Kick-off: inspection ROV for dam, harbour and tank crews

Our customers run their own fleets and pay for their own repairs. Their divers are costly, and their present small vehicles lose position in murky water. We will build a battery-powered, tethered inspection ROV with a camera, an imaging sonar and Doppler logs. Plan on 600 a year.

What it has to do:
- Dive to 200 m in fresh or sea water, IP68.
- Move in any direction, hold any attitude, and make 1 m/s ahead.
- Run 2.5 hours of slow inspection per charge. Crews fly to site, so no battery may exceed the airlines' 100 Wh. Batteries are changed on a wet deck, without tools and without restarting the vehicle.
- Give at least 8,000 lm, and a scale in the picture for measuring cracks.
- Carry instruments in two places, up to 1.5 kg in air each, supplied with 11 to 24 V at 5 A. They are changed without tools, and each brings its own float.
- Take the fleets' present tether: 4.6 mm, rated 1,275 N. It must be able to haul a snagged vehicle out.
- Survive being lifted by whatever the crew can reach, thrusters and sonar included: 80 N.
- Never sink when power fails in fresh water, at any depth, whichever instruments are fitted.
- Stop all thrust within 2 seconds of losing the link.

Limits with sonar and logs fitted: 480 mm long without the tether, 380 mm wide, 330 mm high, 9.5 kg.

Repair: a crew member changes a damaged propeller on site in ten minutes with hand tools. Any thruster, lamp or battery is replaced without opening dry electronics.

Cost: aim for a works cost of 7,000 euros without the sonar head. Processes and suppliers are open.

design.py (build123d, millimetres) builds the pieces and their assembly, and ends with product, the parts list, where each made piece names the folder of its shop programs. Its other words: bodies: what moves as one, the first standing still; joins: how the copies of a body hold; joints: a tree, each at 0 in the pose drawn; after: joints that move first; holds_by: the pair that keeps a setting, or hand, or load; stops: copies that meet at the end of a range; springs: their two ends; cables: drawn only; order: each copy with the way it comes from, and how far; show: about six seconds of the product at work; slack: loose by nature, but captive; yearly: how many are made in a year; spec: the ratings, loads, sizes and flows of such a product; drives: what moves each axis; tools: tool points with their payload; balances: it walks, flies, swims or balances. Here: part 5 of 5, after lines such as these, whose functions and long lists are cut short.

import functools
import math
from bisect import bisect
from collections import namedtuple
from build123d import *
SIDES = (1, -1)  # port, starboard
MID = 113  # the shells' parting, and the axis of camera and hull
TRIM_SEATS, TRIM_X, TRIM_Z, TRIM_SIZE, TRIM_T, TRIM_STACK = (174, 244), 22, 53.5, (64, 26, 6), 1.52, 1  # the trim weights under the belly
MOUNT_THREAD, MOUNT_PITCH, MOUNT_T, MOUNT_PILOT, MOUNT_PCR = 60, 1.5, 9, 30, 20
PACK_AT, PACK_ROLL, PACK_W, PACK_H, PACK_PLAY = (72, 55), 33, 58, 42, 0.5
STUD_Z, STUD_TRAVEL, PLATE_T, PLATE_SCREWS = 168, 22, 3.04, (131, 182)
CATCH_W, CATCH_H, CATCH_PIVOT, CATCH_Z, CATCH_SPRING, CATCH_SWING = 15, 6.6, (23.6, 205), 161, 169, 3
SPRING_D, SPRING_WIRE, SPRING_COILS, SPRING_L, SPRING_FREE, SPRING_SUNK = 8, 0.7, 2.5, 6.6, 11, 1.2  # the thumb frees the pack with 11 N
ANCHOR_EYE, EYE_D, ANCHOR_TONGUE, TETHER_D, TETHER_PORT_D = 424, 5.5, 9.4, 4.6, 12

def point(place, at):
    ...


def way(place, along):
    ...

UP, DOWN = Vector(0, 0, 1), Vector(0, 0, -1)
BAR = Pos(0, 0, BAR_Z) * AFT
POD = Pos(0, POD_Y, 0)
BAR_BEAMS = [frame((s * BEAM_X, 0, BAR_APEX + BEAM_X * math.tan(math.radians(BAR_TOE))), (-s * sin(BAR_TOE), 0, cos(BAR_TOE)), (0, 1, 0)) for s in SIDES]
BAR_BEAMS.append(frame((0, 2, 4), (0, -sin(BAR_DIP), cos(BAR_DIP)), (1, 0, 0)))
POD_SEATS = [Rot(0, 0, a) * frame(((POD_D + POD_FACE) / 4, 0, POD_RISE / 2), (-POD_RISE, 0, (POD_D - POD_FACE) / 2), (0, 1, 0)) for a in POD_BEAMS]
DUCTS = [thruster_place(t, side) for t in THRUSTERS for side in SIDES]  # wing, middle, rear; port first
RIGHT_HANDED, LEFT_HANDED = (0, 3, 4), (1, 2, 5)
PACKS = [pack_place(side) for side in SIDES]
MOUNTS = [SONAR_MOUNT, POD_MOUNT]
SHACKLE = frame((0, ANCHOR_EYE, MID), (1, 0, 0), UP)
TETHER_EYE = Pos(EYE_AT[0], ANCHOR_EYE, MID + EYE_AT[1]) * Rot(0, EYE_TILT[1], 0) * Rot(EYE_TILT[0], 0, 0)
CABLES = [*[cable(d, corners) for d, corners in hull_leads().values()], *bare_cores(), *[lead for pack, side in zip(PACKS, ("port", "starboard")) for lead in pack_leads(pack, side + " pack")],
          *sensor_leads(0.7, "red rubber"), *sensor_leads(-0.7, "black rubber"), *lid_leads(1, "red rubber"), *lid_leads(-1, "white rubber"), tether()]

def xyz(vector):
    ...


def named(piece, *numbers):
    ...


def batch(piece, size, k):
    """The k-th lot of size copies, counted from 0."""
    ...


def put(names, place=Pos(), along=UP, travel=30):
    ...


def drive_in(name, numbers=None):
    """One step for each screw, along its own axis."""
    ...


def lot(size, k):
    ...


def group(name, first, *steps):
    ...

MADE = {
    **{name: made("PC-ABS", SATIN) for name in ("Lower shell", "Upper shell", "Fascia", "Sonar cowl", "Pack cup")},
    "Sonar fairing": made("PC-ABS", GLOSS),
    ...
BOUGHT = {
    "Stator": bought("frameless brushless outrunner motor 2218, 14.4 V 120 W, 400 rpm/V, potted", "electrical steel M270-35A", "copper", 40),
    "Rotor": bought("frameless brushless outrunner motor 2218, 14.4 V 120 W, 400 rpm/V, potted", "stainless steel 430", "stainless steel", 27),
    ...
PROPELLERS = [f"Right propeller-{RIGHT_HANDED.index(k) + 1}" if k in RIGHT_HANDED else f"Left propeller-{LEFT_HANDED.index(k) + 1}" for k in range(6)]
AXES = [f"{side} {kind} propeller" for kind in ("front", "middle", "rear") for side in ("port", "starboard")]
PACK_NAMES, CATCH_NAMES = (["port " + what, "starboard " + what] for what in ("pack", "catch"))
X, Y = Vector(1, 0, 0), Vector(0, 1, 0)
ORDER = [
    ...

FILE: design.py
    group("hull", "Hull tube-1", put("@socket", along=DOWN, travel=10), {"put": ["Payload socket nut-1"], "path": [[0, 0, 8], [0, 80, 0]]},
          put("@rear cap", along=Y, travel=165), put("@front cap", along=-Y, travel=22), *drive_in("Cap screw"),
          put("Tie rod-1", along=Y, travel=12), put("Tether anchor-1", along=Y, travel=20)),
    group("bar lid", "Bar lid-1", put("Bar seal-1", along=-Y, travel=8), put("Penetrator-3", along=Y, travel=10)),
    group("bar", "Bar housing-1", *[put(f"{piece}-{k + 1}", BAR * beam, DOWN, 12) for k, beam in enumerate(BAR_BEAMS) for piece in ("Transducer ring", "Transducer")], put(named("Laser", 1, 2), along=-Y, travel=30),
          put("Bar electronics-1", along=Y, travel=22), put("Bar pad-1", along=Y, travel=14), put("@bar lid", along=Y, travel=10), *drive_in("Lid screw")),
    *[group(f"base {k + 1}", f"Payload base-{k + 1}", put(f"Mount dowel-{k + 1}", mount, UP, 10), put(f"Mount socket-{k + 1}", mount, DOWN, 12),
            put(f"Mount socket nut-{k + 1}", mount, UP, 16), put(f"Mount seal-{k + 1}", mount, UP, 10)) for k, mount in enumerate(MOUNTS)],
    group("top", "Upper shell-1", put("@bar", along=-Y, travel=40), *drive_in("Bar screw"), put("Tether socket-1", travel=12), put("Socket nut-1", along=DOWN, travel=45),
          put("Main float-1", along=DOWN, travel=80), put("@base 1", travel=14), *drive_in("Mount screw", lot(3, 0))),
    group("sonar foot", "Sonar foot-1", put("Sonar lock ring-1", travel=30)),
    group("fairing", "Sonar fairing-1", put("Sonar float-1", along=-Y, travel=150)),
    group("sonar", "Sonar head-1", put("@sonar foot", along=DOWN, travel=32), *drive_in("Foot screw", lot(3, 0)), put("Sonar cowl-1", along=-Y, travel=80), *drive_in("Cowl screw"), put("@fairing", along=Y, travel=80)),
    group("pod foot", "Pod foot-1", put("Pod lock ring-1", along=DOWN, travel=20)),
    group("pod lid", "Pod lid-1", put("Pod seal-1", along=DOWN, travel=6), put("Pod plug-1", travel=16), put("Pod plug nut-1", along=DOWN, travel=6), put("@pod foot", travel=22), *drive_in("Foot screw", lot(3, 1))),
    group("pod", "Pod housing-1", *[put(f"Transducer-{k + 4}", POD * place, DOWN, 8) for k, place in enumerate(POD_SEATS)], put("Pod electronics-1"), put(batch("Pod pad", 2, 0)), put("@pod lid", travel=10), *drive_in("Pod screw"),
          *[put(f"Pod float-{k + 1}", along=Y * side, travel=40) for k, side in enumerate(SIDES)]),
    group("eye", "Shackle-1", put("Tether thimble-1", along=DOWN, travel=50)),
    {"put": ["Lower shell-1"]}, put(batch("Trim insert", 4, 0), along=DOWN, travel=10),
    *[step for k, pack in enumerate(PACKS) for step in (put(f"Keyhole plate-{k + 1}", pack, -Y, 70), *drive_in("Plate screw", lot(2, k)), put(f"@cup {k + 1}", pack, Y, 40), *drive_in("Cup screw", lot(2, k)))],
    put(["Chin float-1", "Belly float-1", "Stern float-1"], travel=70), put("@hull", travel=80), *drive_in("Hull screw"),
    put("@base 2", along=DOWN, travel=14), *drive_in("Mount screw", lot(3, 1)),  # until now it hangs on its lead, which was laid before the hull
    *drive_in("Camera screw"), put(["@lamp 1"], travel=40), put(["@lamp 2"], travel=40), *drive_in("Lamp screw"),
    put([*batch("Lamp plug", 2, 0), "Signal plug-2"], along=-Y, travel=7), put("Fascia-1", along=-Y, travel=60), *drive_in("Fascia screw"),
    *[put(f"@thruster {k + 5}", along=(0.6 * side, 0, 0.8), travel=60) for k, side in enumerate(SIDES)], *[put(f"@thruster {k + 1}", travel=70) for k in range(4)], *drive_in("Bracket screw"),
    *drive_in("Middle bracket screw"), put([*batch("Motor plug", 6, 0), *batch("Pack plug", 2, 0)], along=Y, travel=7),
    put("Signal plug-1", along=Y, travel=7), put(named("Signal plug", 3, 4), along=-Y, travel=7),  # the upper shell's leads, while it is held over its place
    put("@top", travel=100), *drive_in("Shell screw"), *[put(f"@can {k + 1}", DUCTS[k], UP, 45) for k in range(2)],
    put("@eye", travel=20), put("Shackle pin-1", along=-X, travel=22), put("Tether grip-1", TETHER_EYE, X), put("Tether plug-1", travel=10),
    *[put(batch("Trim weight", 2, k), along=DOWN) for k in range(TRIM_STACK)], *drive_in("Trim screw"), put("@sonar", travel=15), put("@pod", along=DOWN, travel=15),
    *[step for k, pack in enumerate(PACKS) for step in ({"put": [f"@pack {k + 1}"], "path": [xyz(-Y * STUD_TRAVEL), xyz(way(pack, Y) * 40)]}, put(f"Catch spring-{k + 1}", pack, Y, 10),
                                                        put(f"Catch-{k + 1}", pack, Y, 12), put(f"Catch pin-{k + 1}", pack, X * SIDES[k], 22))],
]

JOINS = [
    *[join for n in range(1, 7) for join in (
        [f"Sleeve bearing-{2 * n - 1}", f"Motor base-{n}", "press"], [f"Sleeve bearing-{2 * n}", f"Motor base-{n}", "press"], [f"Stator-{n}", f"Motor base-{n}", "glue"],
        [f"Rotor-{n}", f"Rotor hub-{n}", "glue"], [f"Shaft-{n}", f"Rotor hub-{n}", "press"], *[[f"Drive pin-{n}", f"{piece}-{n}", "press"] for piece in ("Drive dog", "Shaft")],
        [f"Tail cone-{n}", f"Motor can-{n}", "glue"])],
    *[join for k in range(2) for n in [k + 1] for join in (
        [f"Nose float-{n}", f"Pack nose-{n}", "glue"], [f"Pack nose-{n}", f"Front plug-{n}", "glue"], [f"Front plug-{n}", f"Pack tube-{n}", "glue"], [f"Contact plug-{n}", f"Pack tube-{n}", "glue"],
        *[[socket_name, f"Contact plug-{n}", "glue"] for socket_name in batch("Contact socket", 5, k)], *[[pin, f"Pin carrier-{n}", "glue"] for pin in batch("Contact pin", 5, k)],
        *[[holder, f"Pack tube-{n}", "glue"] for holder in batch("Cell holder", 4, k)],
        *[[f"Cell-{4 * k + j + 1}", f"Cell holder-{4 * k + j // 2 * 2 + i}", "glue"] for j in range(4) for i in (1, 2)],
        *[[f"Cell strap-{n}", f"Cell-{4 * k + j}", "weld"] for j in (1, 2)], *[[f"Cell link-{2 * k + j}", f"Cell-{4 * k + j + i}", "weld"] for j in (1, 2) for i in (0, 2)],
        [f"Protection board-{n}", f"Cell holder-{4 * k + 3}", "glue"], [f"Catch pin-{n}", f"Pack tube-{n}", "press"],
        [f"Lamp glass-{n}", f"Lamp housing-{n}", "glue"], [f"Laser-{n}", "Bar housing-1", "glue"], [f"Mount dowel-{n}", f"Payload base-{n}", "press"])],
    *[[f"Transducer ring-{n}", "Bar housing-1", "glue"] for n in (1, 2, 3)], *[[f"Transducer-{n}", f"Transducer ring-{n}", "glue"] for n in (1, 2, 3)],
    *[[f"Transducer-{n}", "Pod housing-1", "glue"] for n in (4, 5, 6, 7)],
    ["Bar electronics-1", "Bar housing-1", "glue"], ["Pod electronics-1", "Pod housing-1", "glue"], ["Lens mask-1", "Camera housing-1", "glue"],
    *[[f"Driver header-{n}", board, "solder"] for n in range(1, 7) for board in (f"Driver board-{n}", "Power board-1")], *[["Stack header-1", board, "solder"] for board in ("Power board-1", "Control board-1")],
    # each half of a header is soldered to its board beforehand, and the halves plug together; the two modules plug into soldered sockets
    *[[standoff, "Tray-1", "press"] for standoff in batch("Standoff", 4, 0) + batch("Driver standoff", 12, 0)], ["Video processor-1", "Control board-1", "solder"], ["Tether modem-1", "Control board-1", "solder"],
    *[[f"Wall pad-{k + 1}", sheet, "glue"] for k, sheet in enumerate(("Tray-1", "Tray-1", "Heat bridge-1", "Heat bridge-1"))],
    *[[f"{pad}-1", f"{under}-1", "glue"] for pad, under in (("Converter pad", "Tray"), ("Processor pad", "Video processor"), ("Modem pad", "Tether modem"), ("Bar pad", "Bar electronics"))],
    *[[pad, "Pod electronics-1", "glue"] for pad in batch("Pod pad", 2, 0)],
    *[[insert, "Lower shell-1", "press"] for insert in batch("Trim insert", 4, 0)],
    ["Main float-1", "Upper shell-1", "glue"], *[[f"{name} float-1", "Lower shell-1", "glue"] for name in ("Chin", "Belly", "Stern")],
    ["Tether thimble-1", "Shackle-1", "linked"],
    ["Sonar float-1", "Sonar fairing-1", "glue"], ["Sonar fairing-1", "Sonar cowl-1", "glue"],
    *[[foam, "Pod housing-1", "glue"] for foam in batch("Pod float", 2, 0)],
]


def run(*turns):
    """The propellers' angles after so many turns of thrust toward the motor end: front, middle, rear, port first."""
    return {axis: 360 * t * (1 if k in RIGHT_HANDED else -1) for k, (axis, t) in enumerate(zip(AXES, turns))}


product = {
    "name": "Inspection ROV with imaging sonar",
    "yearly": 600,
    "pieces": {**{name: {"folder": name.lower().replace(" ", "_"), **piece} for name, piece in MADE.items()}, **BOUGHT},
    "bodies": {
        "vehicle": ["Lower shell-1"],
        **{axis: [PROPELLERS[k], *[f"{piece}-{k + 1}" for piece in ("Rotor", "Rotor hub", "Shaft", "Drive dog", "Drive pin", "Propeller nut")]] for k, axis in enumerate(AXES)},
        **{name: [*[f"{piece}-{k + 1}" for piece in ("Pack tube", "Pack nose", "Nose float", "Front plug", "Contact plug", "Protection board", "Cell strap", "Pack stud", "Catch pin", "Catch spring", "Relief valve")],
                  *batch("Pack seal", 2, k), *batch("Contact seal", 5, k), *batch("Contact socket", 5, k), *batch("Cell", 4, k), *batch("Cell link", 2, k), *batch("Cell holder", 4, k)] for k, name in enumerate(PACK_NAMES)},
        **{name: [f"Catch-{k + 1}"] for k, name in enumerate(CATCH_NAMES)},
        "shackle": ["Shackle-1", "Shackle pin-1", "Tether thimble-1", "Tether grip-1"]},
    "joins": JOINS,
    "joints": [
        *[{"name": axis, "type": "hinge", "on": "vehicle", "moves": axis, "at": xyz(duct.position), "axis": xyz(way(duct, UP))} for axis, duct in zip(AXES, DUCTS)],
        *[{"name": name, "type": "slide", "on": "vehicle", "moves": name, "at": xyz(point(PACKS[k], (0, 0, STUD_Z))), "axis": [0, -1, 0], "range": [0, STUD_TRAVEL],
           "after": {CATCH_NAMES[k]: CATCH_SWING}, "holds_by": [f"Catch-{k + 1}", f"Pack cup-{k + 1}"]} for k, name in enumerate(PACK_NAMES)],
        *[{"name": name, "type": "hinge", "on": PACK_NAMES[k], "moves": name, "at": xyz(point(PACKS[k], (0, *CATCH_PIVOT))), "axis": xyz(way(PACKS[k], -X)), "range": [0, CATCH_SWING]}
          for k, name in enumerate(CATCH_NAMES)],
        {"name": "shackle", "type": "hinge", "on": "vehicle", "moves": "shackle", "at": xyz(SHACKLE.position), "axis": [1, 0, 0], "slack": True, "holds_by": "load"}],
    "stops": [stop for k in range(2) for n in [k + 1] for stop in (
        {"joint": PACK_NAMES[k], "at": 0, "between": [f"Pack stud-{n}", f"Keyhole plate-{n}"]}, {"joint": PACK_NAMES[k], "at": STUD_TRAVEL, "between": [f"Pack stud-{n}", "Lower shell-1"]},
        {"joint": CATCH_NAMES[k], "at": 0, "between": [f"Catch-{n}", f"Pack tube-{n}"]})],
    "springs": [{"copy": f"Catch spring-{k + 1}", "from": [PACK_NAMES[k], xyz(point(pack, (0, PACK_H / 2 - SPRING_SUNK, CATCH_SPRING)))],
                 "to": [CATCH_NAMES[k], xyz(point(pack, (0, PACK_H / 2 - SPRING_SUNK + SPRING_L, CATCH_SPRING)))]} for k, pack in enumerate(PACKS)],
    "drives": [{"joint": axis, "by": [f"Stator-{k + 1}", f"Rotor-{k + 1}"], "rated": 0.2, "peak": 0.21, "speed": 30000, "brake": False} for k, axis in enumerate(AXES)],
    "tools": [{"on": f"Payload base-{k + 1}", "at": xyz(point(mount, (0, 0, MOUNT_T))), "payload_kg": 1.5} for k, mount in enumerate(MOUNTS)],
    "balances": True,
    "cables": CABLES,
    "order": ORDER,
    "show": [{"light": True, "move": run(2, 2, 0, 0, 2, 2), "seconds": 1.5, "steady": True},  # rise
             {"light": True, "move": run(2, 2, 3, 3, 2, 2), "seconds": 1.5, "steady": True},  # run astern
             {"light": True, "move": run(3.5, 0.5, 4.5, 1.5, 0.5, 3.5), "seconds": 1.5, "steady": True},  # sidestep along the wall
             {"light": True, "move": run(1.5, -1.5, 4.5, 1.5, -1.5, 1.5), "seconds": 1.5, "steady": True}],  # dive
    # The base vehicle weighs 6500 g; sonar, Doppler logs and mounts are an estimate of 1250 g more. As drawn it weighs 8.44 kg and displaces 8.59 litres.
    # Without trim weights its lift in fresh water is 183 g with both payloads, 115 bare, 175 with the sonar alone and 123 with the pod alone; at 200 m the foam gives up about 40 g.
    # The two weights drawn take 34 g off that, and may stay on down to 200 m; sea water adds 200 g. Any other payload brings its own float.
    # The loads are the tether's rating, and the vehicle's weight when it is lifted by a duct or by the sonar. Hull, pod, bar, lamps and packs bear 20 bar from outside.
    "spec": {"size": [345, 430, None], "grams": 7750, "volts": 14.4, "ip": 68, "run_hours": 2.5,
             "loads": [{"on": "Tether anchor-1", "newtons": 1275, "way": [0, 1, 0], "at": [0, ANCHOR_EYE, MID]}, *[{"on": name, "newtons": 80, "way": [0, 0, 1]} for name in ("Wing duct-1", "Middle duct-1", "Sonar head-1")]]},
}
